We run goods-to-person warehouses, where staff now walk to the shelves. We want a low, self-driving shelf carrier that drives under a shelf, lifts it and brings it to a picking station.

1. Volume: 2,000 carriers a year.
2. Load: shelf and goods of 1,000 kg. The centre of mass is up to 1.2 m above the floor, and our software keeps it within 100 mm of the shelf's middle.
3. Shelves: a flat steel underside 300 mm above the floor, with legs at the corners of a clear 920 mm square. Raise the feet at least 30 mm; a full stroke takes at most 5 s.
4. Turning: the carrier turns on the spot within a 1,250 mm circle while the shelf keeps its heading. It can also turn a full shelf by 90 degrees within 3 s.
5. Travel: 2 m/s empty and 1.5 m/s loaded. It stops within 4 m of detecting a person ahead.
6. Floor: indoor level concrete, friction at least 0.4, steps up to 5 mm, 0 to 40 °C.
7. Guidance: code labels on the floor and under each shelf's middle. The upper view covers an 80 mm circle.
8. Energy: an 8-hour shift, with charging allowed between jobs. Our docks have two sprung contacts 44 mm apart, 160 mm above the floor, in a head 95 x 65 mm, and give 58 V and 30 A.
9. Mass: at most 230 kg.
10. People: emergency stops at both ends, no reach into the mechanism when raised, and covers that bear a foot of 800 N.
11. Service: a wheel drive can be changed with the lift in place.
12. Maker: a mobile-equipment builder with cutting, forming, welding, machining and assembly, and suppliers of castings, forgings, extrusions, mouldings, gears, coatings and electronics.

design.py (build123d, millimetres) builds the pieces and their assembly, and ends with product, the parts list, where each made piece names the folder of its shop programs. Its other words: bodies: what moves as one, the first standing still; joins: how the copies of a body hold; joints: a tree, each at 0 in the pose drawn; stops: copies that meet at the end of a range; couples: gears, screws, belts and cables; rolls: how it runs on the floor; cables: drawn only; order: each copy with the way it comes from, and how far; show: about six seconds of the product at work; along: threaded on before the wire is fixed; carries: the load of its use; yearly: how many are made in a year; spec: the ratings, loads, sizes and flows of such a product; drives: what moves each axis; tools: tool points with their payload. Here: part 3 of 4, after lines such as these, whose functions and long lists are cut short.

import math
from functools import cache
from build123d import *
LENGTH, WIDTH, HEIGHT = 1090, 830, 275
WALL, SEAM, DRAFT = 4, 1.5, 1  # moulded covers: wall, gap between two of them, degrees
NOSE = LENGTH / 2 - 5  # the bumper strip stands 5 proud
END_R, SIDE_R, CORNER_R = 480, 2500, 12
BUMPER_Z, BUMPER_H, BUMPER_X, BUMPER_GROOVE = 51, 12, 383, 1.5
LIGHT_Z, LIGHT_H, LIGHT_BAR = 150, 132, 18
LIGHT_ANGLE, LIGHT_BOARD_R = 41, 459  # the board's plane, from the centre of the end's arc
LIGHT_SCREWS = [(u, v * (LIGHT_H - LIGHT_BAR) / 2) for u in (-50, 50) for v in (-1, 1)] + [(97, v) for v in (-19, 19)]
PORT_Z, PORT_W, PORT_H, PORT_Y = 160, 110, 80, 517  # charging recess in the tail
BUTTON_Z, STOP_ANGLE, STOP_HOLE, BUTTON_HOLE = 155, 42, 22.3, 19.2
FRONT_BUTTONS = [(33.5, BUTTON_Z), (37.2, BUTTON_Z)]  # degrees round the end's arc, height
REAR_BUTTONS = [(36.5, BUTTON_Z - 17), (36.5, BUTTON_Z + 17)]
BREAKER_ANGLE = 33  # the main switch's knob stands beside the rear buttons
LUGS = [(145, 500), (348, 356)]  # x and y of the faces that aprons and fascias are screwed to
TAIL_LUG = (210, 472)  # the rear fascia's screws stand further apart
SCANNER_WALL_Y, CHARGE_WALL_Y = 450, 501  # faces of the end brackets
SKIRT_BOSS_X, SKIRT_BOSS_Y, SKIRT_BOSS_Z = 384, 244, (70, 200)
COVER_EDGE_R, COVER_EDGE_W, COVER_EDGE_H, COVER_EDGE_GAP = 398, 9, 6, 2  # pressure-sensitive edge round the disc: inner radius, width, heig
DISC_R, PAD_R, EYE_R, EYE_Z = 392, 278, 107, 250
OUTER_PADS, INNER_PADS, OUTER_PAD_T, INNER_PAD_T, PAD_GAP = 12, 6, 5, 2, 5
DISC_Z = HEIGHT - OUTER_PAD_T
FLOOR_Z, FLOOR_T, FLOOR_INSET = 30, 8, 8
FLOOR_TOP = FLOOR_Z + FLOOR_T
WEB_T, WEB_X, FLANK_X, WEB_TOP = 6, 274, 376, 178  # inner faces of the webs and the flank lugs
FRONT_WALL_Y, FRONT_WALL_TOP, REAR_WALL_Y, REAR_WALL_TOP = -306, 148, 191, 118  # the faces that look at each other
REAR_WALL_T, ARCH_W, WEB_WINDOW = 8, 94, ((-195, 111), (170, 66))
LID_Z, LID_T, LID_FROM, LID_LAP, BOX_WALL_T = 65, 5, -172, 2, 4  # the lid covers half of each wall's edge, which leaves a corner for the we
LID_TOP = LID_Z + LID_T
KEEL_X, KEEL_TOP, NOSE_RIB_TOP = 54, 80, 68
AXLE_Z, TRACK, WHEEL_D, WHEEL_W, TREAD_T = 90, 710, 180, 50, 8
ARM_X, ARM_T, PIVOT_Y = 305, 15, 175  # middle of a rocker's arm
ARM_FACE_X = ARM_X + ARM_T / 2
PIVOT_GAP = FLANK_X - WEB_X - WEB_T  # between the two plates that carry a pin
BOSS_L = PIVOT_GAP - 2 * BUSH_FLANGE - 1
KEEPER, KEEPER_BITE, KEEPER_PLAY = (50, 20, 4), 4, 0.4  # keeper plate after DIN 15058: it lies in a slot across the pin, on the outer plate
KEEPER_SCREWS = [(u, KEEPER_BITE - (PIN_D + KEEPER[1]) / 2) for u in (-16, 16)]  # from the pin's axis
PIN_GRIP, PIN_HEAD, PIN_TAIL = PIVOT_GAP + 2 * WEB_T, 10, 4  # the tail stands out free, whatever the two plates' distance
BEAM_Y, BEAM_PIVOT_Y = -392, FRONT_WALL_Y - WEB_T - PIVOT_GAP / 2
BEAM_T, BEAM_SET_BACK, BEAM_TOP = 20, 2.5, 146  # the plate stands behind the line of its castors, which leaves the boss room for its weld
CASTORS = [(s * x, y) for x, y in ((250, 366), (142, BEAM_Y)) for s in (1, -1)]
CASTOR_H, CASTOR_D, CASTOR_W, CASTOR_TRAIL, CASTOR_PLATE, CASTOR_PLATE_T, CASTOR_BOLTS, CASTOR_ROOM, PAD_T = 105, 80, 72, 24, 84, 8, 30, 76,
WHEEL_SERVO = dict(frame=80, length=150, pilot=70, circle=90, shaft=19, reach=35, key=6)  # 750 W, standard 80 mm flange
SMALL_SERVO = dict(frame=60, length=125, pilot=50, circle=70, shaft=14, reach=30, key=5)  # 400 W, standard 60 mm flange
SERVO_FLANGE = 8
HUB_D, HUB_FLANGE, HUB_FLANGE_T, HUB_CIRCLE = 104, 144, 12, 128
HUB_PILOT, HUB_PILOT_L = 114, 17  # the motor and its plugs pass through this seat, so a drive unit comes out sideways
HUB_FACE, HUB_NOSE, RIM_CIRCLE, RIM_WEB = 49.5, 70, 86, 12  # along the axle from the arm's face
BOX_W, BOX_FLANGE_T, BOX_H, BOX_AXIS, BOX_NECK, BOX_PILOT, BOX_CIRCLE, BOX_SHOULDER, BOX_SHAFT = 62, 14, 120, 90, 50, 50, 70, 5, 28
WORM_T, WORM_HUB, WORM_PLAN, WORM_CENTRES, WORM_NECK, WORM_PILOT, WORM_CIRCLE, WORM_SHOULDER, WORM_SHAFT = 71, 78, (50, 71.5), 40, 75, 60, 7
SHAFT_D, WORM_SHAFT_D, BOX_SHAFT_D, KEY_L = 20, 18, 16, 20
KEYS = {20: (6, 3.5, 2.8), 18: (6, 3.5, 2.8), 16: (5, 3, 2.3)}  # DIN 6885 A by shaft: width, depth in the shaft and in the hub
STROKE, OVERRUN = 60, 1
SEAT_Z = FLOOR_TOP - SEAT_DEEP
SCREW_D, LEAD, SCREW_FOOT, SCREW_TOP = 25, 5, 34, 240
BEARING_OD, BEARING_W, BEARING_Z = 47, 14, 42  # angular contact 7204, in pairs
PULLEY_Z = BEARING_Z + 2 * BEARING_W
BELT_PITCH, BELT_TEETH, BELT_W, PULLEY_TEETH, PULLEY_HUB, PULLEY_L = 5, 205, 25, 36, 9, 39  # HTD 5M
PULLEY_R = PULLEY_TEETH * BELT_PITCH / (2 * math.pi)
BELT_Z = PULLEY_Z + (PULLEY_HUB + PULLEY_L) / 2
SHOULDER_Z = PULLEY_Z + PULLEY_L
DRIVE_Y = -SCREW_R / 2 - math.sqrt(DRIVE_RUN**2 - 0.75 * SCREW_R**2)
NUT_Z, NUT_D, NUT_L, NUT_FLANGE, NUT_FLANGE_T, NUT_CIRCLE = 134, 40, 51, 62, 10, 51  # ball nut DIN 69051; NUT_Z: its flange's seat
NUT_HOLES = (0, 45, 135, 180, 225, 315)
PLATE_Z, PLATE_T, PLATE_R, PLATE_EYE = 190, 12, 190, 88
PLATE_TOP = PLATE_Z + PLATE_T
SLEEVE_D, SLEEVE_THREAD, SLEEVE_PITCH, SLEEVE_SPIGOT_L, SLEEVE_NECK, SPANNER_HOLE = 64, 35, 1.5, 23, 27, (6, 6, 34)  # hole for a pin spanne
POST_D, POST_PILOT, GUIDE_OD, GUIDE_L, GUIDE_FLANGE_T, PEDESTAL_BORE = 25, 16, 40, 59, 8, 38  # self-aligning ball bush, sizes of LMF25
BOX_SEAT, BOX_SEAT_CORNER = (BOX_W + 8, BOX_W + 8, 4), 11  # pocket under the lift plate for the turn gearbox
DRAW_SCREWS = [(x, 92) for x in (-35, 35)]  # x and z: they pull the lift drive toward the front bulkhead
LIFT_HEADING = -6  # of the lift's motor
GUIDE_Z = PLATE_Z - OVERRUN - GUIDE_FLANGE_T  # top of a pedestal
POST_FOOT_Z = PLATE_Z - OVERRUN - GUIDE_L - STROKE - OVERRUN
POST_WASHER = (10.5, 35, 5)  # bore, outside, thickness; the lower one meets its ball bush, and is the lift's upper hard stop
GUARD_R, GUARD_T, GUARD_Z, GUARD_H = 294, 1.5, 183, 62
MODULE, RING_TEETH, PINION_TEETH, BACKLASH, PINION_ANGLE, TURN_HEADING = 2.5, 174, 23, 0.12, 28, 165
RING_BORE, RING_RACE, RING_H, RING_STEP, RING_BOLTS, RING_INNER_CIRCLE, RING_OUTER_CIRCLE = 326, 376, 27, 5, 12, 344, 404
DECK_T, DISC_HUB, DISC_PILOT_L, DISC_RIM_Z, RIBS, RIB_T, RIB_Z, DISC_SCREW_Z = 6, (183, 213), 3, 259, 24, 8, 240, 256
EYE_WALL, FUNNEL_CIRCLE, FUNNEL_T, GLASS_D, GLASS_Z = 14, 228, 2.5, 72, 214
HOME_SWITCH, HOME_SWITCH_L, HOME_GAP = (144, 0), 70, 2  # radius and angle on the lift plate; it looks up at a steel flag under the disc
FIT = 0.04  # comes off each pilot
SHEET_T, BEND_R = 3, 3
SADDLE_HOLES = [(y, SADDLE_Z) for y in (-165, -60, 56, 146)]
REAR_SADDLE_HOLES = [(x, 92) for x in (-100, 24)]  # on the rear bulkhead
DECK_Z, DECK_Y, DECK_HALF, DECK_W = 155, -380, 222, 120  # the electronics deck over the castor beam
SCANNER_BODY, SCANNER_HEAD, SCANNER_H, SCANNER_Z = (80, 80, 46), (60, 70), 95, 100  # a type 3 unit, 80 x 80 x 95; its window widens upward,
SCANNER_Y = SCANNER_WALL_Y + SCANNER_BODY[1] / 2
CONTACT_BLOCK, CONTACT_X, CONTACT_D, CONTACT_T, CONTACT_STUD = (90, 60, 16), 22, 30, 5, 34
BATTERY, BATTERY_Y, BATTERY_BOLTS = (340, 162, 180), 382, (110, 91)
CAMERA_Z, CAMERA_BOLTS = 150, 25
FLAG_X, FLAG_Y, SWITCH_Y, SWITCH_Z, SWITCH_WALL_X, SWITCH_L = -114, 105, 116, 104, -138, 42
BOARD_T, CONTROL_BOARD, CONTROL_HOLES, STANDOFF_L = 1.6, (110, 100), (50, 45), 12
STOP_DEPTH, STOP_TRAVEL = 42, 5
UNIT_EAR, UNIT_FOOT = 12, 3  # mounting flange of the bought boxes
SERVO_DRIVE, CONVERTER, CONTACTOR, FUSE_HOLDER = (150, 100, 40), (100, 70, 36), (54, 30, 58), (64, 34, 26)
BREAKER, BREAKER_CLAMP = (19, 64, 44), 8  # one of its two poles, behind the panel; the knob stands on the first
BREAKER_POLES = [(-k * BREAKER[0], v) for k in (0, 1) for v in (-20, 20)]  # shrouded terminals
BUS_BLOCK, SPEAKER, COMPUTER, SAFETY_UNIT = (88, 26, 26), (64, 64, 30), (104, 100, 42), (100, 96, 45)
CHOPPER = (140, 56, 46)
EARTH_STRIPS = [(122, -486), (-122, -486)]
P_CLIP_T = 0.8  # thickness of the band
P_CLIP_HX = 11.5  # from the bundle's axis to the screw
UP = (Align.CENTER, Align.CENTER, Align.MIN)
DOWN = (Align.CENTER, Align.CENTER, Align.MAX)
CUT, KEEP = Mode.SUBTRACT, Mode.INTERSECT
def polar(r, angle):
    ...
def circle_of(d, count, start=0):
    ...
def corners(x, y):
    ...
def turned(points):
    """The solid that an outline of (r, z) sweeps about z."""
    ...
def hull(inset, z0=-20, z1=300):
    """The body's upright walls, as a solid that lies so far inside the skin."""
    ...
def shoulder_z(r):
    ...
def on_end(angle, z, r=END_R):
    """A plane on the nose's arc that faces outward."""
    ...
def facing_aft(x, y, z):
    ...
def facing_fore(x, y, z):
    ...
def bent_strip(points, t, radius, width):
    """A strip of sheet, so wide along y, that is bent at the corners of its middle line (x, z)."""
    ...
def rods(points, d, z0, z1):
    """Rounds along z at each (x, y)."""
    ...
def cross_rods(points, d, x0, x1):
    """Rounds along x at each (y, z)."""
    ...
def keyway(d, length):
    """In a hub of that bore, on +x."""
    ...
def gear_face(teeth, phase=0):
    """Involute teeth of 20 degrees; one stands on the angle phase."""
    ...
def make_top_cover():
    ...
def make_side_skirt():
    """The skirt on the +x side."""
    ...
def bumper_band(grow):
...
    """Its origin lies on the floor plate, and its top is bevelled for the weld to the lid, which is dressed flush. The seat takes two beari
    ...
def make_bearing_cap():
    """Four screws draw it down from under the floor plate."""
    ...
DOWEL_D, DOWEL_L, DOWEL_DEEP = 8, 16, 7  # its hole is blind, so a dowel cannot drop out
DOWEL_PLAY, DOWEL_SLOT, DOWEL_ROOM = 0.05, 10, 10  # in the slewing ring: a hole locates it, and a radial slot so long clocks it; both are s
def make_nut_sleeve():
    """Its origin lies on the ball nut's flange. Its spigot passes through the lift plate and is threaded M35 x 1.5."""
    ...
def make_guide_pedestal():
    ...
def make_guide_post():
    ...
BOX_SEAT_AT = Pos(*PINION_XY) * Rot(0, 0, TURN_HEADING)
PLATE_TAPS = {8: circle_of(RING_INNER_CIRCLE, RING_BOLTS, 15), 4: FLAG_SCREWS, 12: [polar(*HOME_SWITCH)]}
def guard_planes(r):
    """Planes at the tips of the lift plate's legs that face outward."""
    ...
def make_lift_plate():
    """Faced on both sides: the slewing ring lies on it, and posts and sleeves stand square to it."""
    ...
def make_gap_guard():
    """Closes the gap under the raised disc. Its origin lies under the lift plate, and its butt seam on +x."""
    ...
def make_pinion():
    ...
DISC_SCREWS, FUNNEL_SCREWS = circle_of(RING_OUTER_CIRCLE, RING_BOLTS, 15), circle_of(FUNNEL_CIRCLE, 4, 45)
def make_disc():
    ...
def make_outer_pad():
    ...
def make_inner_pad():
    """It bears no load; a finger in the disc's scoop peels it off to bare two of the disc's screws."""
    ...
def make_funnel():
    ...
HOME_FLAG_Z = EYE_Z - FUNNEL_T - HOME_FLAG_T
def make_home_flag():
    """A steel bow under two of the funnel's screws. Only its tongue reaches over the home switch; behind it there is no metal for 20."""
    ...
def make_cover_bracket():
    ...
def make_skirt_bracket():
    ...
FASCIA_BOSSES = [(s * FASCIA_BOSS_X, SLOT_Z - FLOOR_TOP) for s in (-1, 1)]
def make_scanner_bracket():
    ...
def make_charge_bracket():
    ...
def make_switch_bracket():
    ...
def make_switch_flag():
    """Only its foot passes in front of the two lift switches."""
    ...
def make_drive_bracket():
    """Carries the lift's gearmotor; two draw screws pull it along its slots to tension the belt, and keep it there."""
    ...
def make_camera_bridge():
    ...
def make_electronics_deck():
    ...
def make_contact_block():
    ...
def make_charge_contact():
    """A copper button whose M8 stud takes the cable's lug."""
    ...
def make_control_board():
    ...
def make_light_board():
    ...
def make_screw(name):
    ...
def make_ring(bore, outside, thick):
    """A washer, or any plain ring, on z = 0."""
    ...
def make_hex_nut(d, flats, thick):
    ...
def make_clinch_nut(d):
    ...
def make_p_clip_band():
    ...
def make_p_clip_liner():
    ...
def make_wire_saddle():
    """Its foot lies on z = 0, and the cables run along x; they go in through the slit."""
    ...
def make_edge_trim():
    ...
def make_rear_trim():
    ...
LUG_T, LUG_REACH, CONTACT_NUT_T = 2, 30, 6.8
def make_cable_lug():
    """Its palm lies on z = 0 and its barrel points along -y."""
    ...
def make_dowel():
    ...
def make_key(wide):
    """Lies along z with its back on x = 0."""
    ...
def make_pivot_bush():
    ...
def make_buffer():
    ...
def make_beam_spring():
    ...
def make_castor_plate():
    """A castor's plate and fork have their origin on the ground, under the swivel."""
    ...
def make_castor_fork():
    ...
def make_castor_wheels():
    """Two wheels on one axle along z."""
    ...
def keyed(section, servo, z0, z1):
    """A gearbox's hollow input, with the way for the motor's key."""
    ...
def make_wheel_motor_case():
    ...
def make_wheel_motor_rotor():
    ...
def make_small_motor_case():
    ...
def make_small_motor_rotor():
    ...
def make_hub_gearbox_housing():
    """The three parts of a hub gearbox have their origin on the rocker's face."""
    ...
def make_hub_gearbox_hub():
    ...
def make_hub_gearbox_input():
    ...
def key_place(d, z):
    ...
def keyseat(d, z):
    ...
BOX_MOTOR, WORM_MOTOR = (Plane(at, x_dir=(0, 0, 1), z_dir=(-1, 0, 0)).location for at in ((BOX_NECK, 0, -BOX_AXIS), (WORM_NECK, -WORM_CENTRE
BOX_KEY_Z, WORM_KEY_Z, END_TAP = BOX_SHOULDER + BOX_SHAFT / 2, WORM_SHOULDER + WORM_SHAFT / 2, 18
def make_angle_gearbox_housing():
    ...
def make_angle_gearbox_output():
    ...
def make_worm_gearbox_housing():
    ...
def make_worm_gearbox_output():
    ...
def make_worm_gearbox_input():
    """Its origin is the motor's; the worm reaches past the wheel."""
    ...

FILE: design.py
@cache
def make_angle_gearbox_input():
    """Its origin is the motor's."""
    bore = SMALL_SERVO["shaft"] / 2
    return keyed([(bore, 5), (12, 5), (12, 32), (0, 32), (0, 30.5), (bore, 30.5)], SMALL_SERVO, 5, 30.5)


# ---------------------------------------------------------------- bought: lift and turntable
SCREW_KEY_Z = -PULLEY_L / 2


def make_ball_screw():
    """Its shoulder lies on z = 0; below are the journal for pulley and bearings, and the M20 x 1 thread."""
    top, foot = SCREW_TOP - SHOULDER_Z, SCREW_FOOT - SHOULDER_Z
    with BuildPart() as screw:
        add(turned([(0, foot), (SHAFT_D / 2 - 0.7, foot), (SHAFT_D / 2, foot + 0.7), (SHAFT_D / 2, 0), (SCREW_D / 2, 0), (SCREW_D / 2, top - 1), (SCREW_D / 2 - 1, top), (0, top)]))
        add(keyseat(SHAFT_D, SCREW_KEY_Z), mode=CUT)
    return screw.part


def make_ball_nut():
    with BuildPart() as nut:
        with BuildSketch():
            Circle(NUT_FLANGE / 2)
            Rectangle(NUT_FLANGE, 48, mode=KEEP)
            with Locations(*[polar(NUT_CIRCLE / 2, a) for a in NUT_HOLES]):
                Circle(3.3, mode=CUT)
        extrude(amount=-NUT_FLANGE_T)
        Cylinder((NUT_D - FIT) / 2, NUT_L - NUT_FLANGE_T, align=UP)
        Cylinder(SCREW_D / 2 + 0.03, 2 * NUT_L, mode=CUT)
    return nut.part


BALL_CIRCLE, BALL_D = 33.5, 7.9


@cache
def make_bearing_inner():
    with BuildPart() as ring:
        add(make_ring(SHAFT_D, 30, BEARING_W))
        with Locations(*[(x, y, BEARING_W / 2) for x, y in circle_of(BALL_CIRCLE, 10)]):
            Sphere(BALL_D / 2)
    return ring.part


@cache
def make_bearing_outer():
    with BuildPart() as ring:
        add(make_ring(37, BEARING_OD, BEARING_W))
        with Locations((0, 0, BEARING_W / 2)):
            Torus(BALL_CIRCLE / 2, BALL_D / 2 + 0.03, mode=CUT)
    return ring.part


def slotted_nut(bore, outside, thick):
    """A KM lock nut. It bears on z = 0 and lies below it."""
    r = outside / 2
    with BuildPart() as nut:
        add(turned([(bore / 2, -thick), (r, -thick), (r, -1.5), (r - 3, 0), (bore / 2, 0)]))
        with PolarLocations(r, 4):
            Box(4, 4, 3 * thick, mode=CUT)
    return nut.part


def make_lock_nut():
    return slotted_nut(SHAFT_D, 32, 6)


def make_sleeve_nut():
    return slotted_nut(SLEEVE_THREAD, 52, 8)


BELT_LAND, BELT_BACK = 0.57, 1.17  # inside and outside the pitch line
BELT_TOOTH = [(-1.7, 0), (-1.3, 1.1), (-0.6, 1.9), (0.6, 1.9), (1.3, 1.1), (1.7, 0)]  # along the belt, depth below the land
PULLEYS = [(0, DRIVE_Y), SCREWS[2], SCREWS[0], SCREWS[1]]  # as the belt meets them, anticlockwise

@cache
def make_pulley(bore):
    tip = PULLEY_R - BELT_LAND
    with BuildPart() as pulley:
        Cylinder(15, PULLEY_HUB, align=UP)
        add(rods([(0, 0)], 62, PULLEY_HUB, PULLEY_HUB + 1.5) + rods([(0, 0)], 62, PULLEY_L - 1.5, PULLEY_L))
        with BuildSketch(Plane.XY.offset(PULLEY_HUB + 1.5)):
            Circle(tip)
            with PolarLocations(tip, PULLEY_TEETH):
                Polygon(*[(-1.12 * deep, 1.08 * u) for u, deep in BELT_TOOTH], (1, 0), align=None, mode=CUT)
        extrude(amount=PULLEY_L - PULLEY_HUB - 3)
        Cylinder(bore / 2, PULLEY_L, align=UP, mode=CUT)
        add(keyway(bore, PULLEY_L), mode=CUT)
    return pulley.part


@cache
def belt_laps():
    """For each pulley: its centre, the angle at which the belt arrives, the wrap, the free run after it, and the belt's length up to there."""
    ways = [math.atan2(b[1] - a[1], b[0] - a[0]) for a, b in zip(PULLEYS, PULLEYS[1:] + PULLEYS[:1])]
    laps, length = [], 0
    for k, centre in enumerate(PULLEYS):
        wrap, run = (ways[k] - ways[k - 1]) % (2 * math.pi), math.dist(centre, PULLEYS[(k + 1) % len(PULLEYS)])
        laps.append((centre, ways[k - 1] - math.pi / 2, wrap, run, length))
        length += wrap * PULLEY_R + run
    return laps


def on_belt(s, out):
    """The point s along the pitch line and so far outside it."""
    (x, y), start, wrap, _, before = next(lap for lap in reversed(belt_laps()) if lap[4] <= s % (BELT_TEETH * BELT_PITCH))
    along = s % (BELT_TEETH * BELT_PITCH) - before
    turn, free = start + min(along / PULLEY_R, wrap), max(along - wrap * PULLEY_R, 0)
    return x + (PULLEY_R + out) * math.cos(turn) - free * math.sin(turn), y + (PULLEY_R + out) * math.sin(turn) + free * math.cos(turn)


def pulley_turn(centre):
    """Degrees by which a pulley stands turned, so that its grooves take the belt's teeth."""
    _, start, _, _, before = belt_laps()[PULLEYS.index(centre)]
    return math.degrees(start + (-before % BELT_PITCH) / PULLEY_R)


def make_belt():
    teeth = [on_belt(k * BELT_PITCH + u, -BELT_LAND - deep) for k in range(BELT_TEETH) for u, deep in BELT_TOOTH]
    with BuildPart() as belt:
        with BuildSketch():
            Polygon(*PULLEYS, align=None)
            offset(amount=PULLEY_R + BELT_BACK)
            Polygon(*teeth, align=None, mode=CUT)
        extrude(amount=BELT_W / 2, both=True)
    return belt.part


def make_guide_bush():
    """Its flange lies on z = 0."""
    r, foot = (GUIDE_OD - FIT) / 2, GUIDE_FLANGE_T - GUIDE_L
    with BuildPart() as bush:
        add(turned([(POST_D / 2 + 0.02, foot), (r - 0.5, foot), (r, foot + 0.5), (r, 0), (NUT_FLANGE / 2, 0), (NUT_FLANGE / 2, GUIDE_FLANGE_T), (POST_D / 2 + 0.02, GUIDE_FLANGE_T)]))
        add(rods(FOUR_ON_NUT, 5.5, 0, GUIDE_FLANGE_T), mode=CUT)
        add(rods(FOUR_ON_NUT, 9, GUIDE_FLANGE_T - 5.1, GUIDE_FLANGE_T), mode=CUT)
    return bush.part


RING_SCREW_Z = RING_H - 9


def ring_balls(play):
    """The row of balls, drawn as one ring in its four-point raceway."""
    r, z, half = RING_RACE / 2, (RING_H + RING_STEP) / 2, 7 + play
    return turned([(r - half, z), (r, z - half), (r + half, z), (r, z + half)])


def make_slewing_ring_inner():
    """Both rings have their origin on the lift plate."""
    with BuildPart() as ring:
        add([make_ring(RING_BORE, RING_RACE - 2, RING_H), ring_balls(0)])
        add(rods(PLATE_TAPS[8], 9, 0, RING_H) + rods(RING_DOWELS[:1], DOWEL_D + DOWEL_PLAY, 0, DOWEL_ROOM), mode=CUT)
        with BuildSketch():
            with Locations(RING_DOWELS[1]):
                SlotOverall(DOWEL_SLOT, DOWEL_D + DOWEL_PLAY)
        extrude(amount=DOWEL_ROOM, mode=CUT)
        add(rods(PLATE_TAPS[8], 14, RING_SCREW_Z, RING_H), mode=CUT)
    return ring.part


def make_slewing_ring_outer():
    top = RING_STEP + RING_H
    with BuildPart() as ring:
        extrude(Pos(0, 0, RING_STEP) * gear_face(RING_TEETH, PINION_ANGLE + 180 / RING_TEETH), RING_H, dir=(0, 0, 1))
        Cylinder(RING_RACE / 2 + 1, top, align=UP, mode=CUT)
        add([ring_balls(0.06), *rods(DISC_SCREWS, 8, top - 21, top)], mode=CUT)
    return ring.part


def make_glass():
    return turned([(0, 0), (GLASS_D / 2, 0), (GLASS_D / 2, 3), (0, 3)])


# ---------------------------------------------------------------- bought: electrics
def flanged_box(size, corner=3):
    with BuildPart() as box:
        with BuildSketch():
            RectangleRounded(size[0] + 2 * UNIT_EAR, size[1], 3)
            with Locations(*feet(size)):
                Circle(2.25, mode=CUT)
        extrude(amount=UNIT_FOOT)
        with BuildSketch():
            RectangleRounded(size[0], size[1] - 2, corner)
        extrude(amount=size[2])
    return box.part


def studded(size, studs, barriers=(0,)):
    """A box with M6 studs on its top, a barrier between each two poles and a snap-on cover; the cables leave sideways under it."""
    with BuildPart() as box:
        add(flanged_box(size))
        add(rods(studs, 12, size[2], size[2] + 3))
        add(rods(studs, 6, size[2], size[2] + STUD_H))
        with Locations(*[(x, 0, size[2]) for x in barriers]):
            Box(2, size[1] - 2, HOOD_H, align=UP)
        with BuildSketch(Plane.XY.offset(size[2] + HOOD_H)):  # the cover is drawn shut, as one with its box
            RectangleRounded(size[0], size[1] - 2, 3)
        extrude(amount=2)
    return box.part


def finned(size, plugs, plug):
    """A box with cooling fins on its top, and a plug at each point."""
    with BuildPart() as box:
        add(flanged_box(size))
        with Locations((0, 14, size[2])):
            with GridLocations(10, 0, int(size[0] // 10) - 1, 1):
                Box(5, size[1] - 44, 12, mode=CUT)
        with Locations(*plugs):
            Box(*plug)
    return box.part


STUD_H, HOOD_H = 10, 14
TWO_STUDS, DIODE_STUDS, BUS_STUDS = ([(x, 0) for x in row] for row in ((-16, 16), (-22, 0, 22), (-33, -15, 15, 33)))
DRIVE_PLUGS = [(x, -37, SERVO_DRIVE[2] + 5) for x in range(-64, 65, 16)]
LINK_PLUG, CHOPPER_PLUG = (64, 20, SERVO_DRIVE[2] + 5), (20, -16, CHOPPER[2] + 5)  # the drive's DC link, and its way into the chopper
CONVERTER_PLUGS = [(x, -24, CONVERTER[2] + 5) for x in (-30, 30)]
COMPUTER_PLUGS = [(x, s * COMPUTER[1] / 2, 12) for s in (-1, 1) for x in (-36, -12, 12, 36)]
SAFETY_PLUGS = [(x, s * SAFETY_UNIT[1] / 2, 12) for s in (-1, 1) for x in (-40, -24, -8, 8, 24, 40)]
AERIALS = [(x, -38) for x in (-38, 38)]


def make_servo_drive():
    return finned(SERVO_DRIVE, [*DRIVE_PLUGS, LINK_PLUG], (14, 14, 10))


def make_brake_chopper():
    """Its resistor lies in the finned case."""
    return finned(CHOPPER, [CHOPPER_PLUG], (14, 14, 10))


def make_converter():
    return finned(CONVERTER, CONVERTER_PLUGS, (20, 12, 10))


def make_computer():
    with BuildPart() as computer:
        add(finned(COMPUTER, COMPUTER_PLUGS, (15, 12, 12)))
        add(rods(AERIALS, 9, COMPUTER[2], COMPUTER[2] + 28))
    return computer.part


def make_safety_controller():
    with BuildPart() as unit:
        add(flanged_box(SAFETY_UNIT))
        with Locations(*SAFETY_PLUGS):
            Box(13, 12, 12)
    return unit.part


def make_contactor():
    with BuildPart() as contactor:
        add(studded(CONTACTOR, TWO_STUDS))
        Cylinder(CONTACTOR[0] / 2 - 1, CONTACTOR[2] - 1, align=UP)
        with Locations((0, CONTACTOR[0] / 2, 20)):
            Box(14, 18, 10)  # the coil's plug
    return contactor.part


BREAKER_FRONT = math.sqrt((END_R - WALL) ** 2 - (1.5 * BREAKER[0]) ** 2) - END_R  # its far corner meets the curved wall


def make_breaker():
    """The two-pole main switch. Its origin lies on the panel's face, and only its knob shows."""
    front = BREAKER_FRONT
    back = front - BREAKER[2]
    with BuildPart() as breaker:
        with BuildSketch(Plane.XY.offset(back)):
            with Locations((-BREAKER[0] / 2, 0)):
                RectangleRounded(2 * BREAKER[0], BREAKER[1], 2)
        extrude(amount=BREAKER[2])
        add(rods(BREAKER_POLES, 14, back - BREAKER_CLAMP, back))
        add(turned([(0, front), (9.5, front), (9.5, 4), (8, 4), (8, 6), (0, 6)]))
        with BuildSketch(Plane.XY.offset(6)):
            SlotOverall(15, 5, rotation=90)
        extrude(amount=8)
        add(cross_rods([(0, 10)], 4.5, -3, 3), mode=CUT)  # for a padlock
    return breaker.part


def make_fuse_holder():
    return studded(FUSE_HOLDER, TWO_STUDS)


def make_diode_module():
    return studded(FUSE_HOLDER, DIODE_STUDS, (-11, 11))


def make_bus_block():
    return studded(BUS_BLOCK, BUS_STUDS)


def make_speaker():
    with BuildPart() as speaker:
        add(flanged_box(SPEAKER, corner=20))
        Cone(22, 6, 10, align=UP, mode=CUT)
    return speaker.part


BATTERY_PLUGS = {name: (x, -BATTERY[1] / 2 - 6, z) for name, x, z in (("-", 156, 110), ("charge -", -156, 80), ("logic -", -90, 112), ("CAN", -140, 127))}
BATTERY_PLUS = (-BATTERY[0] / 2 - 2, -40, BUTTON_Z + BREAKER_POLES[1][1] - FLOOR_TOP)  # the only plus plug, next to the main switch


def make_battery():
    with BuildPart() as battery:
        with BuildSketch():
            RectangleRounded(*BATTERY[:2], 6)
        extrude(amount=BATTERY[2])
        with BuildSketch():
            with GridLocations(2 * BATTERY_BOLTS[0], 0, 2, 1):
                RectangleRounded(22, 2 * BATTERY_BOLTS[1] + 20, 5)
            with Locations(*corners(*BATTERY_BOLTS)):
                Circle(4.5, mode=CUT)
        extrude(amount=4)
        with Locations((-120, 0, BATTERY[2]), (120, 0, BATTERY[2])):  # sunk handles
            Box(60, 110, 44, mode=CUT)
            Box(14, 112, 6, align=DOWN)
        with Locations(*BATTERY_PLUGS.values()):
            Box(20, 14, 20)
        with Locations(BATTERY_PLUS):
            Box(14, 20, 20)
    return battery.part


def make_camera():
    """Looks along z."""
    b = CAMERA_BOLTS
    with BuildPart() as camera:
        with BuildSketch():
            RectangleRounded(2 * b + 12, 2 * b + 12, 5)
        extrude(amount=4)
        Box(40, 40, 30, align=UP)
        add(turned([(0, 30), (16, 30), (16, 36), (28, 36), (28, 48), (17, 48), (14, 42), (11, 42), (11, 46), (0, 46)]))  # lens in its ring light
        with Locations((0, -24, 14)):
            Box(14, 10, 10)
        add(rods([(b, b), (-b, -b)], 4.5, 0, 4) + rods([(b, -b), (-b, b)], 4, 0, 4), mode=CUT)  # two clear and two tapped holes: the cameras screw back to back
    return camera.part


SCANNER_PLUGS = [(y, 20) for y in (-24, -4)]


def make_scanner():
    high, (foot, cap) = SCANNER_BODY[2], (d / 2 for d in SCANNER_HEAD)
    with BuildPart() as scanner:
        with BuildSketch():
            RectangleRounded(*SCANNER_BODY[:2], 5)
        extrude(amount=high)
        add(turned([(0, high), (foot, high), (foot, high + 6), (cap - 1, SCANNER_H - 10), (cap, SCANNER_H - 10), (cap, SCANNER_H - 2), (cap - 2, SCANNER_H), (0, SCANNER_H)]))
        add(cross_rods(SCANNER_PLUGS, 12, SCANNER_BODY[0] / 2, SCANNER_BODY[0] / 2 + 10))  # M12 plugs
        with Locations(*[facing_aft(x, SCANNER_BODY[1] / 2, z) for x, z in SCANNER_TAPS]):
            Cylinder(2.5, 18, mode=CUT)
    return scanner.part


def make_proximity_switch(length):
    """Its sensing face lies on z = 0."""
    return turned([(0, -length), (4, -length), (4, 6 - length), (6, 6 - length), (6, -0.5), (5.5, 0), (0, 0)])


def make_stop_body():
    """A stop button's parts have their origin on the panel's face; its contacts lie in the barrel."""
    return turned([(0, -STOP_DEPTH), (10, -STOP_DEPTH), (10, -14), (11, -14), (11, 0), (15, 0), (15, 6), (14, 7), (9.1, 7), (9.1, -2), (0, -2)])


def make_stop_head():
    with BuildPart() as head:
        with Locations((0, 0, 12)):
            Cylinder(20, 14, align=UP)
        fillet(head.edges().group_by(Axis.Z)[-1], 6)
        add(rods([(0, 0)], 18.1, 3, 12))
    return head.part


def make_push_button():
    return turned([(0, -30), (8, -30), (8, -16), (9.5, -16), (9.5, 0), (11, 0), (11, 1), (10, 2), (7.6, 2), (7.6, 1.5), (7.2, 1.5), (7.2, 2.3), (0, 2.3)])


@cache
def make_bumper():
    with BuildPart() as strip:
        add(bumper_band(0))
        add(hull(NOSE - LENGTH / 2), mode=KEEP)
        add(hull(BUMPER_GROOVE), mode=CUT)
    return strip.part


@cache
def make_cover_edge():
    """Lies on the front top cover's shoulder, round the disc, and stays lower than the disc's pads."""
    r0, r1, high = COVER_EDGE_R, COVER_EDGE_R + COVER_EDGE_W, COVER_EDGE_H
    with BuildPart() as edge:
        add(turned([(r, shoulder_z(r) + up) for r, up in ((r0, 0), (r1, 0), (r1, high - 2), (r1 - 2, high), (r0 + 2, high), (r0, high - 2))]))
        split(bisect_by=facing_fore(0, -COVER_EDGE_GAP, 0))
    return edge.part


def make_earth_strip():
    """Hangs under the floor plate and bleeds static charge to the ground."""
    with BuildPart() as strip:
        add(bent_strip([(-9, -1.5), (15, -1.5), (15, -FLOOR_Z)], 3, 2, 12))
        add(rods([(0, 0)], 4.5, -3, 0), mode=CUT)
    return strip.part


# ---------------------------------------------------------------- the assembly
def on(places, points, z=0, turn=Location()):
    """A place at each point (x, y) and height of each frame."""
    return [at * Pos(x, y, z) * turn for at in places for x, y in points]


def level(points, z, turn=Location()):
    return on([Location()], points, z, turn)


def through_wall(places, points, x, way):
    """Places of screws at (y, z) in the upright leg of a bracket; their heads look along way * x."""
    return [at * Plane((x, y, z), z_dir=(way, 0, 0)).location for at in places for y, z in points]


def both_flanks(x, t):
    """An upright plate on the right and on the left; x is its inner face."""
    return [Pos(x, 0, 0) * ALONG_X, Pos(-x - t, 0, 0) * ALONG_X]


def lugs(x, y, ends=ENDS):
    return [end * at * ALONG_Y for end in ends for at in (Pos(-x, -y, 0) * ENDS[1], Pos(x, WEB_T - y, 0))]


def in_wells(front, rear):
    return [end * facing_fore(x, -y - WALL, z).location for end, wells in zip(ENDS, (front, rear)) for x, y, z in wells]


def behind_panel(d):
    """Where a round nut or washer of that size meets the curved wall from behind."""
    return math.sqrt((END_R - WALL) ** 2 - (d / 2) ** 2) - END_R


CENTRE, BOTH_WAYS = [(0, 0)], [Location(), FLIP]
PIVOT_X = WEB_X + WEB_T + PIVOT_GAP / 2
PIVOT_AT = [Pos(PIVOT_X, PIVOT_Y, AXLE_Z) * ALONG_X, Pos(-PIVOT_X, PIVOT_Y, AXLE_Z) * ALONG_X, Pos(0, BEAM_PIVOT_Y, AXLE_Z) * ALONG_Y]
PIN_AT = [*(end * Pos(FLANK_X + WEB_T, s * PIVOT_Y, AXLE_Z) * ALONG_X for end, s in zip(ENDS, (1, -1))), Pos(0, BEAM_PIVOT_Y - PIN_GRIP / 2, AXLE_Z) * ALONG_Y]
HUB_AT = [end * Pos(ARM_FACE_X, 0, AXLE_Z) * ALONG_X for end in ENDS]
WHEEL_MOTOR_AT = [at * Pos(0, 0, -HUB_PILOT_L) for at in HUB_AT]
SHAFT_AT = [Pos(*xy, SHOULDER_Z) * Rot(0, 0, pulley_turn(xy)) for xy in (*SCREWS, PULLEYS[0])]  # top face of each pulley
LIFT_BOX_AT, TURN_BOX_AT = Pos(0, DRIVE_Y, SHOULDER_Z + WORM_SHOULDER) * Rot(0, 0, LIFT_HEADING) * FLIP, Pos(0, 0, PLATE_Z + BOX_SEAT[2]) * BOX_SEAT_AT
PINION_AT = Pos(*PINION_XY, PLATE_Z + BOX_SEAT[2] + BOX_SHOULDER) * Rot(0, 0, PINION_ANGLE + 180)
OUTPUT_AT = [SHAFT_AT[3] * FLIP * Pos(0, 0, -WORM_SHOULDER), PINION_AT * Pos(0, 0, -BOX_SHOULDER)]
SMALL_MOTOR_AT = [LIFT_BOX_AT * WORM_MOTOR, TURN_BOX_AT * BOX_MOTOR * Rot(0, 0, -90)]
KEY_AT = [*(at * key_place(SHAFT_D, SCREW_KEY_Z) for at in SHAFT_AT[:3]), OUTPUT_AT[0] * key_place(WORM_SHAFT_D, WORM_KEY_Z), OUTPUT_AT[1] * key_place(BOX_SHAFT_D, BOX_KEY_Z)]
SHAFT_END_AT = [Pos(0, DRIVE_Y, PULLEY_Z) * FLIP, PINION_AT * Pos(0, 0, BOX_SHAFT + 0.5)]
PULLEY_WASHER, PINION_WASHER = (6.6, 28, 4), (5.5, 20, 3)
POST_END_AT = level(POSTS, POST_FOOT_Z, FLIP) + level(POSTS, PLATE_TOP)
MOTOR_SCREW_AT = [at for motors, servo in ((WHEEL_MOTOR_AT, WHEEL_SERVO), (SMALL_MOTOR_AT, SMALL_SERVO)) for at in on(motors, circle_of(servo["circle"], 4, 45), -SERVO_FLANGE, FLIP)]
BEARING_AT = [Pos(*xy, BEARING_Z + k * BEARING_W) for xy in SCREWS for k in (0, 1)]
SWITCH_GAP, SWITCH_NUT_T = 2.5, 6
LIFT_SWITCH_AT = [Plane((FLAG_X - SWITCH_GAP, SWITCH_Y, SWITCH_Z + up), z_dir=(1, 0, 0)).location for up in (0, STROKE)]
HOME_SWITCH_AT = Pos(*polar(*HOME_SWITCH), HOME_FLAG_Z - HOME_GAP)
SWITCH_NUT_AT = [Plane((x, SWITCH_Y, SWITCH_Z + up), z_dir=(1, 0, 0)).location for x in (SWITCH_WALL_X + SHEET_T, SWITCH_WALL_X - SWITCH_NUT_T) for up in (0, STROKE)]
CAMERA_AT = [BRIDGE_AT * Pos(0, 0, CAMERA_Z - LID_TOP) * ENDS[1], BRIDGE_AT * Pos(0, 0, CAMERA_Z - LID_TOP - SHEET_T) * Rot(0, 180, 0)]
SCANNER_AT, BATTERY_AT, PORT_AT = Pos(0, -SCANNER_Y, SCANNER_Z), Pos(0, BATTERY_Y, FLOOR_TOP), facing_aft(0, CHARGE_WALL_Y, PORT_Z).location
CONTACTS = [(-CONTACT_X, 0), (CONTACT_X, 0)]
LUG_AT = on([PORT_AT], CONTACTS, -CONTACT_NUT_T, FLIP)
BOARD_AT = Pos(0, DECK_Y, DECK_Z - SHEET_T + STANDOFF_L)
LIGHT_AT = [end * at for end in ENDS for at in (LIGHT_PLANE.location, on_end(-LIGHT_ANGLE, LIGHT_Z, LIGHT_BOARD_R).location * Rot(0, 0, 180))]
STOP_AT = [end * on_end(STOP_ANGLE, BUTTON_Z).location for end in ENDS]
BUTTON_AT = [end * on_end(*at).location for end, buttons in zip(ENDS, (FRONT_BUTTONS, REAR_BUTTONS)) for at in buttons]
BREAKER_AT = ENDS[1] * on_end(BREAKER_ANGLE, BUTTON_Z).location
REAR_SADDLE_AT = [facing_aft(x, REAR_WALL_Y + REAR_WALL_T, z).location for x, z in REAR_SADDLE_HOLES]
SADDLE_AT = [Plane((s * WEB_X, y, z), x_dir=(0, 1, 0), z_dir=(-s, 0, 0)).location for s in (1, -1) for y, z in SADDLE_HOLES]
EARTH_AT = level(EARTH_STRIPS, FLOOR_Z, Rot(0, 0, 90))
FOOT_SCREW_AT = on(SKIRT_BRACKET_AT, SKIRT_FEET, SHEET_T) + on([SCANNER_BRACKET_AT, CHARGE_BRACKET_AT], END_FEET, SHEET_T) + on([DECK_AT], DECK_FEET, SHEET_T)
FASCIA_BOSS_AT = through_wall([SCANNER_BRACKET_AT], FASCIA_BOSSES, -SHEET_T, -1) + through_wall([CHARGE_BRACKET_AT], FASCIA_BOSSES, SHEET_T, 1)

if __name__ == "__main__":
    assembly = Compound(children=[
        Pos(0, 0, FLOOR_Z) * make_floor_plate(),  # Floor plate-1
        *[at * make_inner_web() for at in both_flanks(WEB_X, WEB_T)],  # Inner web
        *[end * at * make_flank_lug() for end in ENDS for at in both_flanks(FLANK_X, WEB_T)],  # Flank lug
        *[Pos(s * PIVOT_X, PIVOT_Y, FLOOR_TOP) * make_outrigger() for s in (1, -1)],  # Outrigger
        *[at * make_keel_rib() for at in both_flanks(KEEL_X, FLOOR_T)],  # Keel rib
        *[at * make_nose_rib() for at in both_flanks(KEEL_X, FLOOR_T)],  # Nose rib
        Pos(0, FRONT_WALL_Y, 0) * ALONG_Y * make_front_bulkhead(),  # Front bulkhead-1
        Pos(0, REAR_WALL_Y + REAR_WALL_T, 0) * ALONG_Y * make_rear_bulkhead(),  # Rear bulkhead-1
        Pos(0, BEAM_PIVOT_Y - PIVOT_GAP / 2, 0) * ALONG_Y * make_beam_lug(),  # Beam lug-1
        Pos(-KEEL_X, LID_FROM + BOX_WALL_T - LID_LAP, 0) * ALONG_Y * make_middle_wall(),  # Middle wall-1
        *[Pos(x, LID_FROM + BOX_WALL_T - LID_LAP, 0) * ALONG_Y * make_side_wall() for x in (KEEL_X + FLOOR_T, -WEB_X)],  # Side wall
        *[end * Pos(0, 0, (FLOOR_TOP + LID_Z) / 2) * ALONG_Y * make_well_wall() for end in ENDS],  # Well wall
        Pos(0, 0, LID_Z) * make_box_lid(),  # Box lid-1
        *[at * make_fascia_lug() for at in lugs(*LUGS[0]) + lugs(*TAIL_LUG, ENDS[1:])],  # Fascia lug
        *[at * make_corner_lug() for at in lugs(*LUGS[1])],  # Corner lug
        *[at * make_buffer() for at in level(BUFFERS, FLOOR_TOP)],  # Buffer
        *[at * make_beam_spring() for at in level(SPRINGS, FLOOR_TOP)],  # Beam spring
        *[at * make_earth_strip() for at in EARTH_AT],  # Earth strip
        *[at * make_screw("Earth screw") for at in level(EARTH_STRIPS, FLOOR_Z - 3, FLIP)],  # Earth screw
        *[at * make_wire_saddle() for at in SADDLE_AT + REAR_SADDLE_AT],  # Wire saddle
        *[at * make_screw("Saddle screw") for at in on(SADDLE_AT, CENTRE, -WEB_T, FLIP)],  # Saddle screw
        *[at * make_screw("Rear saddle screw") for at in on(REAR_SADDLE_AT, CENTRE, -REAR_WALL_T, FLIP)],  # Rear saddle screw
        *[at * make_p_clip_band() for at in P_CLIP_AT],  # P-clip band
        *[at * make_p_clip_liner() for at in P_CLIP_AT],  # P-clip liner
        *[at * make_screw("Clip screw") for at in on(P_CLIP_AT, [(P_CLIP_HX, 0)], 2 * P_CLIP_T + 0.2)],  # Clip screw
        *[Pos(s * (WEB_X + KEEL_X + 6) / 2, REAR_WALL_Y + REAR_WALL_T / 2, REAR_WALL_TOP) * make_rear_trim() for s in (1, -1)],  # Rear trim
        Pos(0, FRONT_WALL_Y - WEB_T / 2, FRONT_WALL_TOP) * make_edge_trim(),  # Edge trim-1

        *[at * make_rocker_arm() for at in both_flanks(ARM_FACE_X - ARM_T, ARM_T)],  # Rocker arm
        Pos(0, BEAM_Y + BEAM_SET_BACK + BEAM_T / 2, 0) * ALONG_Y * make_castor_beam(),  # Castor beam-1
        *[at * make_pivot_boss() for at in PIVOT_AT],  # Pivot boss
        *[at * side * Pos(0, 0, BOSS_L / 2) * make_pivot_bush() for at in PIVOT_AT for side in BOTH_WAYS],  # Pivot bush
        *[at * make_pivot_pin() for at in PIN_AT],  # Pivot pin
        *[at * make_keeper_plate() for at in PIN_AT],  # Keeper plate
        *[at * make_screw("Keeper screw") for at in on(PIN_AT, KEEPER_SCREWS, KEEPER[2])],  # Keeper screw
        *[at * make_rocker_pad() for at in (Pos(*CASTORS[0], CASTOR_H), Pos(*CASTORS[1], CASTOR_H + PAD_T) * Rot(0, 180, 0))],  # Rocker pad
        *[at * make_castor_pad() for at in level(CASTORS[2:], CASTOR_H)],  # Castor pad
        *[at * make_castor_plate() for at in level(CASTORS, 0)],  # Castor plate
        *[at * make_castor_fork() for at in level(CASTORS, 0)],  # Castor fork
        *[Pos(x, y + CASTOR_TRAIL, CASTOR_D / 2) * ALONG_X * make_castor_wheels() for x, y in CASTORS],  # Castor wheel
        *[at * make_screw("Castor screw") for at in on(level(CASTORS, CASTOR_H), corners(CASTOR_BOLTS, CASTOR_BOLTS), PAD_T)],  # Castor screw
        *[at * make_hub_gearbox_housing() for at in HUB_AT],  # Hub gearbox
        *[at * make_hub_gearbox_hub() for at in HUB_AT],  # Wheel hub
        *[at * make_hub_gearbox_input() for at in HUB_AT],  # Hub gearbox input
        *[at * make_screw("Hub screw") for at in on(HUB_AT, circle_of(HUB_CIRCLE, 6), HUB_FLANGE_T - 6.5)],  # Hub screw
        *[at * make_wheel_rim() for at in HUB_AT],  # Wheel rim
        *[at * make_wheel_tread() for at in HUB_AT],  # Wheel tread
        *[at * make_screw("Rim screw") for at in on(HUB_AT, circle_of(RIM_CIRCLE, 8), HUB_FACE + RIM_WEB)],  # Rim screw
        *[at * make_wheel_motor_case() for at in WHEEL_MOTOR_AT],  # Wheel motor
        *[at * make_wheel_motor_rotor() for at in WHEEL_MOTOR_AT],  # Wheel motor rotor
        *[at * make_screw("Motor screw") for at in MOTOR_SCREW_AT],  # Motor screw

        *[at * make_bearing_block() for at in level(SCREWS, FLOOR_TOP)],  # Bearing block
        *[at * make_bearing_outer() for at in BEARING_AT],  # Bearing outer ring
        *[at * make_bearing_inner() for at in BEARING_AT],  # Bearing inner ring

        *[at * make_bearing_cap() for at in level(SCREWS, PULLEY_Z)],  # Bearing cap
        *[at * make_screw("Cap screw") for at in level(CAP_SCREW_HOLES, FLOOR_Z, FLIP)],  # Cap screw
        *[at * make_ball_screw() for at in SHAFT_AT[:3]],  # Ball screw
        *[at * make_lock_nut() for at in level(SCREWS, BEARING_Z)],  # Lock nut
        *[at * make_key(KEYS[SHAFT_D][0]) for at in KEY_AT[:4]],  # Key
        KEY_AT[4] * make_key(KEYS[BOX_SHAFT_D][0]),  # Pinion key-1
        *[at * Pos(0, 0, -PULLEY_L) * make_pulley(SHAFT_D) for at in SHAFT_AT[:3]],  # Pulley
        SHAFT_AT[3] * Pos(0, 0, -PULLEY_L) * make_pulley(WORM_SHAFT_D),  # Drive pulley-1
        Pos(0, 0, BELT_Z) * make_belt(),  # Belt-1
        *[at * make_ball_nut() for at in SLEEVE_AT],  # Ball nut
        *[at * make_nut_sleeve() for at in SLEEVE_AT],  # Nut sleeve
        *[at * make_screw("Nut screw") for at in on(SLEEVE_AT, [polar(NUT_CIRCLE / 2, a) for a in NUT_HOLES], -NUT_FLANGE_T, FLIP)],  # Nut screw
        *[at * make_sleeve_nut() for at in level(SCREWS, PLATE_TOP, FLIP)],  # Sleeve nut
        *[at * make_guide_pedestal() for at in on(POST_AT, CENTRE, SEAT_Z)],  # Guide pedestal
        *[at * make_screw("Pedestal screw") for at in level(PEDESTAL_SCREWS, FLOOR_Z, FLIP)],  # Pedestal screw
        *[at * make_guide_bush() for at in on(POST_AT, CENTRE, GUIDE_Z)],  # Guide bush
        *[at * make_screw("Guide screw") for at in level(PEDESTAL_SCREWS, GUIDE_Z + GUIDE_FLANGE_T - 5.1)],  # Guide screw
        *[at * make_guide_post() for at in level(POSTS, POST_FOOT_Z)],  # Guide post
        *[at * make_ring(*POST_WASHER) for at in POST_END_AT],  # Post washer
        *[at * make_screw("Post screw") for at in on(POST_END_AT, CENTRE, POST_WASHER[2])],  # Post screw
        DRIVE_BRACKET_AT * make_drive_bracket(),  # Drive bracket-1
        *[at * make_ring(8.4, 16, 1.6) for at in on([DRIVE_BRACKET_AT], DRIVE_FEET, DRIVE_BRACKET_T)],  # Tension washer
        *[at * make_screw("Tension screw") for at in on([DRIVE_BRACKET_AT], DRIVE_FEET, DRIVE_BRACKET_T + 1.6)],  # Tension screw
        *[facing_fore(x, FRONT_WALL_Y - WEB_T, z).location * make_screw("Draw screw") for x, z in DRAW_SCREWS],  # Draw screw
        LIFT_BOX_AT * make_worm_gearbox_housing(),  # Lift gearbox-1
        OUTPUT_AT[0] * make_worm_gearbox_output(),  # Lift gearbox output-1
        SMALL_MOTOR_AT[0] * make_worm_gearbox_input(),  # Lift gearbox input-1
        *[at * make_screw("Lift gearbox screw") for at in on([LIFT_BOX_AT], circle_of(WORM_CIRCLE, 4, 45), DRIVE_BRACKET_T)],  # Lift gearbox screw
        *[at * make_small_motor_case() for at in SMALL_MOTOR_AT],  # Servo motor
        *[at * make_small_motor_rotor() for at in SMALL_MOTOR_AT],  # Servo motor rotor
        SHAFT_END_AT[0] * make_ring(*PULLEY_WASHER),  # Pulley washer-1
        SHAFT_END_AT[0] * Pos(0, 0, PULLEY_WASHER[2]) * make_screw("Pulley screw"),  # Pulley screw-1
        Pos(0, 0, PLATE_Z) * make_lift_plate(),  # Lift plate-1
        Pos(0, 0, PLATE_Z) * make_gap_guard(),  # Gap guard-1
        *[Pos(0, 0, PLATE_Z) * plane.location * make_screw("Guard screw") for plane in guard_planes(GUARD_R + GUARD_T)],  # Guard screw
        Pos(FLAG_X, FLAG_Y, PLATE_Z) * make_switch_flag(),  # Switch flag-1
        *[at * make_screw("Flag screw") for at in level(FLAG_SCREWS, PLATE_Z - SWITCH_FLAG["t"], FLIP)],  # Flag screw
        SWITCH_BRACKET_AT * make_switch_bracket(),  # Switch bracket-1
        *[at * make_proximity_switch(SWITCH_L) for at in LIFT_SWITCH_AT],  # Proximity switch
        HOME_SWITCH_AT * make_proximity_switch(HOME_SWITCH_L),  # Home switch-1
        *[at * make_hex_nut(12, 18, SWITCH_NUT_T) for at in (*SWITCH_NUT_AT, Pos(*polar(*HOME_SWITCH), PLATE_TOP))],  # Switch nut

        TURN_BOX_AT * make_angle_gearbox_housing(),  # Turn gearbox-1
        OUTPUT_AT[1] * make_angle_gearbox_output(),  # Turn gearbox output-1
        SMALL_MOTOR_AT[1] * make_angle_gearbox_input(),  # Turn gearbox input-1
        *[at * make_screw("Turn gearbox screw") for at in level(TURN_BOX_SCREWS, PLATE_TOP)],  # Turn gearbox screw
        PINION_AT * make_pinion(),  # Pinion-1
        SHAFT_END_AT[1] * make_ring(*PINION_WASHER),  # Pinion washer-1
        SHAFT_END_AT[1] * Pos(0, 0, PINION_WASHER[2]) * make_screw("Pinion screw"),  # Pinion screw-1
        *[at * make_dowel() for at in level(RING_DOWELS, PLATE_TOP - DOWEL_DEEP)],  # Dowel
        Pos(0, 0, PLATE_TOP) * make_slewing_ring_inner(),  # Slewing ring-1
        Pos(0, 0, PLATE_TOP) * make_slewing_ring_outer(),  # Ring gear-1
        *[at * make_screw("Ring screw") for at in level(PLATE_TAPS[8], PLATE_TOP + RING_SCREW_Z)],  # Ring screw
        Location() * make_disc(),  # Disc-1
        *[at * make_screw("Disc screw") for at in level(DISC_SCREWS, DISC_SCREW_Z)],  # Disc screw
        *[Rot(0, 0, (k + 0.5) * 360 / OUTER_PADS) * Pos(0, 0, DISC_Z) * make_outer_pad() for k in range(OUTER_PADS)],  # Outer pad
        *[Rot(0, 0, k * 360 / INNER_PADS) * Pos(0, 0, DISC_Z) * make_inner_pad() for k in range(INNER_PADS)],  # Inner pad
        Location() * make_funnel(),  # Funnel-1
        *[at * make_screw("Funnel screw") for at in level(FUNNEL_SCREWS[1:3], EYE_Z - FUNNEL_T, FLIP)],  # Funnel screw
        Rot(0, 0, HOME_SWITCH[1]) * Pos(0, 0, HOME_FLAG_Z) * make_home_flag(),  # Home flag-1
        *[at * make_screw("Home flag screw") for at in level(FUNNEL_SCREWS[::3], HOME_FLAG_Z, FLIP)],  # Home flag screw
        Pos(0, 0, GLASS_Z) * make_glass(),  # Glass-1

        *[at * make_servo_drive() for at in FLOOR_UNITS["Servo drive"][1]],  # Servo drive
        *[at * make_converter() for at in LID_UNITS["Converter"][1]],  # Converter
        *[at * make_contactor() for at in FLOOR_UNITS["Contactor"][1]],  # Contactor
        *[at * make_fuse_holder() for at in FLOOR_UNITS["Fuse holder"][1]],  # Fuse holder
        *[at * make_fuse_holder() for at in FLOOR_UNITS["Charge fuse holder"][1]],  # Charge fuse holder
        *[at * make_fuse_holder() for at in LID_UNITS["Logic fuse holder"][1]],  # Logic fuse holder
        *[at * make_diode_module() for at in LID_UNITS["Diode module"][1]],  # Diode module
        *[at * make_bus_block() for at in FLOOR_UNITS["Bus block"][1]],  # Bus block
        *[at * make_speaker() for at in FLOOR_UNITS["Speaker"][1]],  # Speaker
        *[at * make_brake_chopper() for at in FLOOR_UNITS["Brake chopper"][1]],  # Brake chopper
        *[at * make_screw("Unit screw") for at in level(unit_feet(FLOOR_UNITS), FLOOR_TOP + UNIT_FOOT)],  # Unit screw
        *[at * make_screw("Lid screw") for at in level(unit_feet(LID_UNITS), LID_TOP + UNIT_FOOT)],  # Lid screw
        BATTERY_AT * make_battery(),  # Battery-1
        *[at * make_screw("Battery screw") for at in level(BATTERY_FEET, FLOOR_TOP + 4)],  # Battery screw
        BRIDGE_AT * make_camera_bridge(),  # Camera bridge-1
        *[at * make_screw("Bridge screw") for at in on([BRIDGE_AT], BRIDGE_FEET, SHEET_T) + on([SWITCH_BRACKET_AT], SWITCH_FEET, SHEET_T)],  # Bridge screw
        *[at * make_camera() for at in CAMERA_AT],  # Camera
        *[at * make_screw("Camera screw") for at in on(CAMERA_AT, [(CAMERA_BOLTS, CAMERA_BOLTS), (-CAMERA_BOLTS, -CAMERA_BOLTS)], 4)],  # Camera screw
        DECK_AT * make_electronics_deck(),  # Electronics deck-1
        *[at * make_clinch_nut(4) for at in level(unit_feet(DECK_UNITS), DECK_Z - SHEET_T, FLIP)],  # Clinch nut
        *[at * make_ring(3, 4.2, STANDOFF_L) for at in on([BOARD_AT], corners(*CONTROL_HOLES), -STANDOFF_L)],  # Standoff
        DECK_UNITS["Computer"][1][0] * make_computer(),  # Computer-1
        DECK_UNITS["Safety controller"][1][0] * make_safety_controller(),  # Safety controller-1
        *[at * make_screw("Deck unit screw") for at in level(unit_feet(DECK_UNITS), DECK_Z + UNIT_FOOT)],  # Deck unit screw
        BOARD_AT * make_control_board(),  # Control board-1
        *[at * make_screw("Board screw") for at in on([BOARD_AT], corners(*CONTROL_HOLES), BOARD_T)],  # Board screw
        SCANNER_BRACKET_AT * make_scanner_bracket(),  # Scanner bracket-1
        SCANNER_AT * make_scanner(),  # Scanner-1
        *[at * make_screw("Scanner screw") for at in through_wall([SCANNER_BRACKET_AT], SCANNER_SCREWS, -SHEET_T, -1)],  # Scanner screw
        CHARGE_BRACKET_AT * make_charge_bracket(),  # Charge bracket-1
        PORT_AT * make_contact_block(),  # Contact block-1
        *[at * make_screw("Contact block screw") for at in on([PORT_AT], BLOCK_BOLTS, CONTACT_BLOCK[2] - BLOCK_SINK[1])],  # Contact block screw
        *[at * make_charge_contact() for at in on([PORT_AT], CONTACTS, CONTACT_BLOCK[2])],  # Charge contact
        *[at * make_hex_nut(8, 13, CONTACT_NUT_T) for z in (0, -CONTACT_NUT_T - LUG_T) for at in on([PORT_AT], CONTACTS, z, FLIP)],  # Contact nut
        *[at * make_cable_lug() for at in LUG_AT],  # Cable lug
        *[at * make_screw("Foot screw") for at in FOOT_SCREW_AT],  # Foot screw

        *[end * make_apron() for end in ENDS],  # Apron
        *[at * make_screw("Apron screw") for at in in_wells(APRON_WELLS, APRON_WELLS)],  # Apron screw
        *[end * make_bumper() for end in ENDS],  # Bumper
        ENDS[0] * make_front_fascia(),  # Front fascia-1
        ENDS[1] * make_rear_fascia(),  # Rear fascia-1
        *[at * make_screw("Fascia screw") for at in in_wells(*FASCIA_WELLS)],  # Fascia screw
        *[at * make_screw("Fascia boss screw") for at in FASCIA_BOSS_AT],  # Fascia boss screw
        *[at * make_light_diffuser() for at in LIGHT_AT],  # Light diffuser
        *[at * make_light_board() for at in on(LIGHT_AT, CENTRE, -BOARD_T)],  # Light board
        *[at * make_screw("Light screw") for at in on(LIGHT_AT, LIGHT_SCREWS, -BOARD_T, FLIP)],  # Light screw
        *[at * make_stop_body() for at in STOP_AT],  # Stop button
        *[at * make_stop_head() for at in STOP_AT],  # Stop button head
        *[at * make_ring(22, 29, 6) for at in on(STOP_AT, CENTRE, behind_panel(29), FLIP)],  # Stop button nut
        *[at * make_push_button() for at in BUTTON_AT],  # Push button
        *[at * make_hex_nut(19, 22, 3) for at in on(BUTTON_AT, CENTRE, behind_panel(25.4), FLIP)],  # Push button nut
        BREAKER_AT * make_breaker(),  # Breaker-1
        BREAKER_AT * make_ring(19, 24, 3),  # Breaker nut-1
        *[at * make_skirt_bracket() for at in SKIRT_BRACKET_AT],  # Skirt bracket
        *[end * make_side_skirt() for end in ENDS],  # Side skirt
        *[at * make_screw("Skirt screw") for at in through_wall(SKIRT_BRACKET_AT, [(0, z - FLOOR_TOP) for z in SKIRT_BOSS_Z], SHEET_T, 1)],  # Skirt screw
        *[at * make_cover_bracket() for at in COVER_BRACKET_AT],  # Cover bracket
        *[at * make_screw("Cover bracket screw") for at in through_wall(COVER_BRACKET_AT, COVER_BRACKET_HOLES, 0, -1)],  # Cover bracket screw
        *[at * make_clinch_nut(5) for at in on(COVER_BRACKET_AT, [(COVER_BRACKET_SCREW, 0)], -SHEET_T, FLIP)],  # Cover nut
        *[end * make_top_cover() for end in ENDS],  # Top cover
        *[end * make_cover_edge() for end in ENDS],  # Cover edge
        *[at * make_screw("Cover screw") for at in on(COVER_BRACKET_AT, [(COVER_BRACKET_SCREW, 0)], WALL)],  # Cover screw
    ])


# ---------------------------------------------------------------- the harness
# Main switch: two poles on one knob, worked and padlocked from outside. The pack's only plus lead goes to the first and the plus charging contact
#   to the second, so it cuts off all three rails from both sources, also on the dock.
# Battery rail, 51 V, 40 A running and 90 A peak, 16 mm2: first pole 80 A > main contactor > fuse 60 A > bus block > both servo drives (10 mm2).
#   The brake chopper hangs on the right drive's DC link (4 mm2), and through the bus block on the left one's. It starts at 62 V and takes 50 A,
#   so a stop keeps its ramp when the pack is full, cold or cut off: 1.4 kJ and 1.3 kW at most.
# Charging rail, 58 V, 30 A, 10 mm2: contact > second pole > charging contactor > fuse 40 A > first pole > pack. The contacts are dead until the control board closes it.
# Logic rail: first pole > fuse 10 A > diode module > converter (1.5 mm2) > 24 V, 5.1 A at most > control board, fuse 6.3 A > computer, safety controller, drive logic,
#   brakes, lights. The module's second, fused input comes from behind the second pole (6 mm2), so a charger wakes a robot whose pack has cut off.
# Right drive: right wheel motor and turn motor. Left drive: left wheel motor and lift motor. Each motor has an encoder lead, and a power lead
#   that also lifts its brake. The drives feed the brakes from the logic rail, which stays alive when the main contactor drops.
# Brake release, the lower rear button: while it is held it puts 24 V on the fifth core of the drives' CAN lead. That lifts the two wheel brakes
#   without software, in any stop, and the robot can be pushed. The lift stays braked.
# One CAN bus joins computer, control board, battery and both drives; the computer and the left drive terminate it.
# Safety controller: reads both stop buttons, both bumpers, the scanner, the reset button (the outer one in front) and each wheel's encoder (speed leads).
#   It picks the scanner's field by speed: 4 m at 2 m/s empty and at 1.5 m/s with the lift raised, and a narrow 0.2 m at the 0.3 m/s that is allowed under a shelf.
#   A stop from travel is a ramp under power at 0.7 m/s2, which it watches. If a ramp fails the brakes close, and stop a full load within 2.1 m.
#   No field looks aft, so it allows reverse only at 0.05 m/s: for docking and, with the sounder on, straight off a step that has stopped the robot,
#   which then takes the step again with a run-up. Otherwise the robot turns on the spot to go back.
#   At that speed a bumper drops torque and closes the brakes at once (stop category 0): 3 mm empty and 4.5 loaded, within the edge's 5.
#   After a scanner trip the robot waits under power. After a stop button, or a bumper in travel, delayed outputs drop torque and main contactor (stop category 1),
#   until the reset button is pressed and let go. The lift's drive stops on a following error between its encoder and the two lift switches.
#   Each cover edge lies in the two channels of its end's stop button. A touch joins them, and the controller takes that for a pressed button;
#   the lift's own ramp takes 0.1 s. The edge's lead unplugs at the button when the cover is lifted.
# Load chart: the load's centre lies 1.2 m high at most, and within 100 of the lift's axis at 1,000 kg or 150 at 500 kg and less. A loaded robot starts at 0.3 m/s2.
#   The computer's inclinometer watches lift-off and start; at 0.3 degrees of tilt the robot stops and sets the shelf down again.
# Control board: reads the three proximity switches and the start button; switches the four lights, the sounder and the charging contactor.
#   The upper rear button is the power button: it wakes the battery or puts it to sleep.
#   Sockets of one series and size have one pin-out, so a lead in the wrong socket puts no 24 V on a signal: JST XH 2 for the switched loads, XH 3 for
#   the 24 V inputs, XH 4 for the computer, XH 5 for the drives; PH 2 for the start and power buttons, PH 3 for the brake release, PH 4 for the battery.
# Computer: both cameras (power over Ethernet) and the scanner's data. No fan: the drives give their heat to the floor plate.
# The trunks lie in the wire saddles; what passes under the belt is clipped to the lid.
# A cable is drawn up to its stud or socket, without the crimped ring or the plug that ends it
X, Y, Z = Vector(1, 0, 0), Vector(0, 1, 0), Vector(0, 0, 1)
BEND, LANES = 3.3, (257.5, 264)  # radius of a cable's bends, in diameters; the two rows of cables in the wire saddles


def normal(at):
    return Plane(at).z_dir


def terminal(at, *xyz):
    """Where a cable's fixed run ends, and the points that lead on from there (none)."""
    return (at * Pos(*xyz)).position, []


def askew(at, xy, z, heading, radius=18):
    """A terminal behind the curved fascia; its cable bends to the heading."""
    tip, way = (at * Pos(*xy, z)).position, -normal(at)
    reach = radius * math.tan(math.radians(way.get_angle(heading)) / 2)
    return tip + (way + heading) * reach, [("chassis", tip, way)]
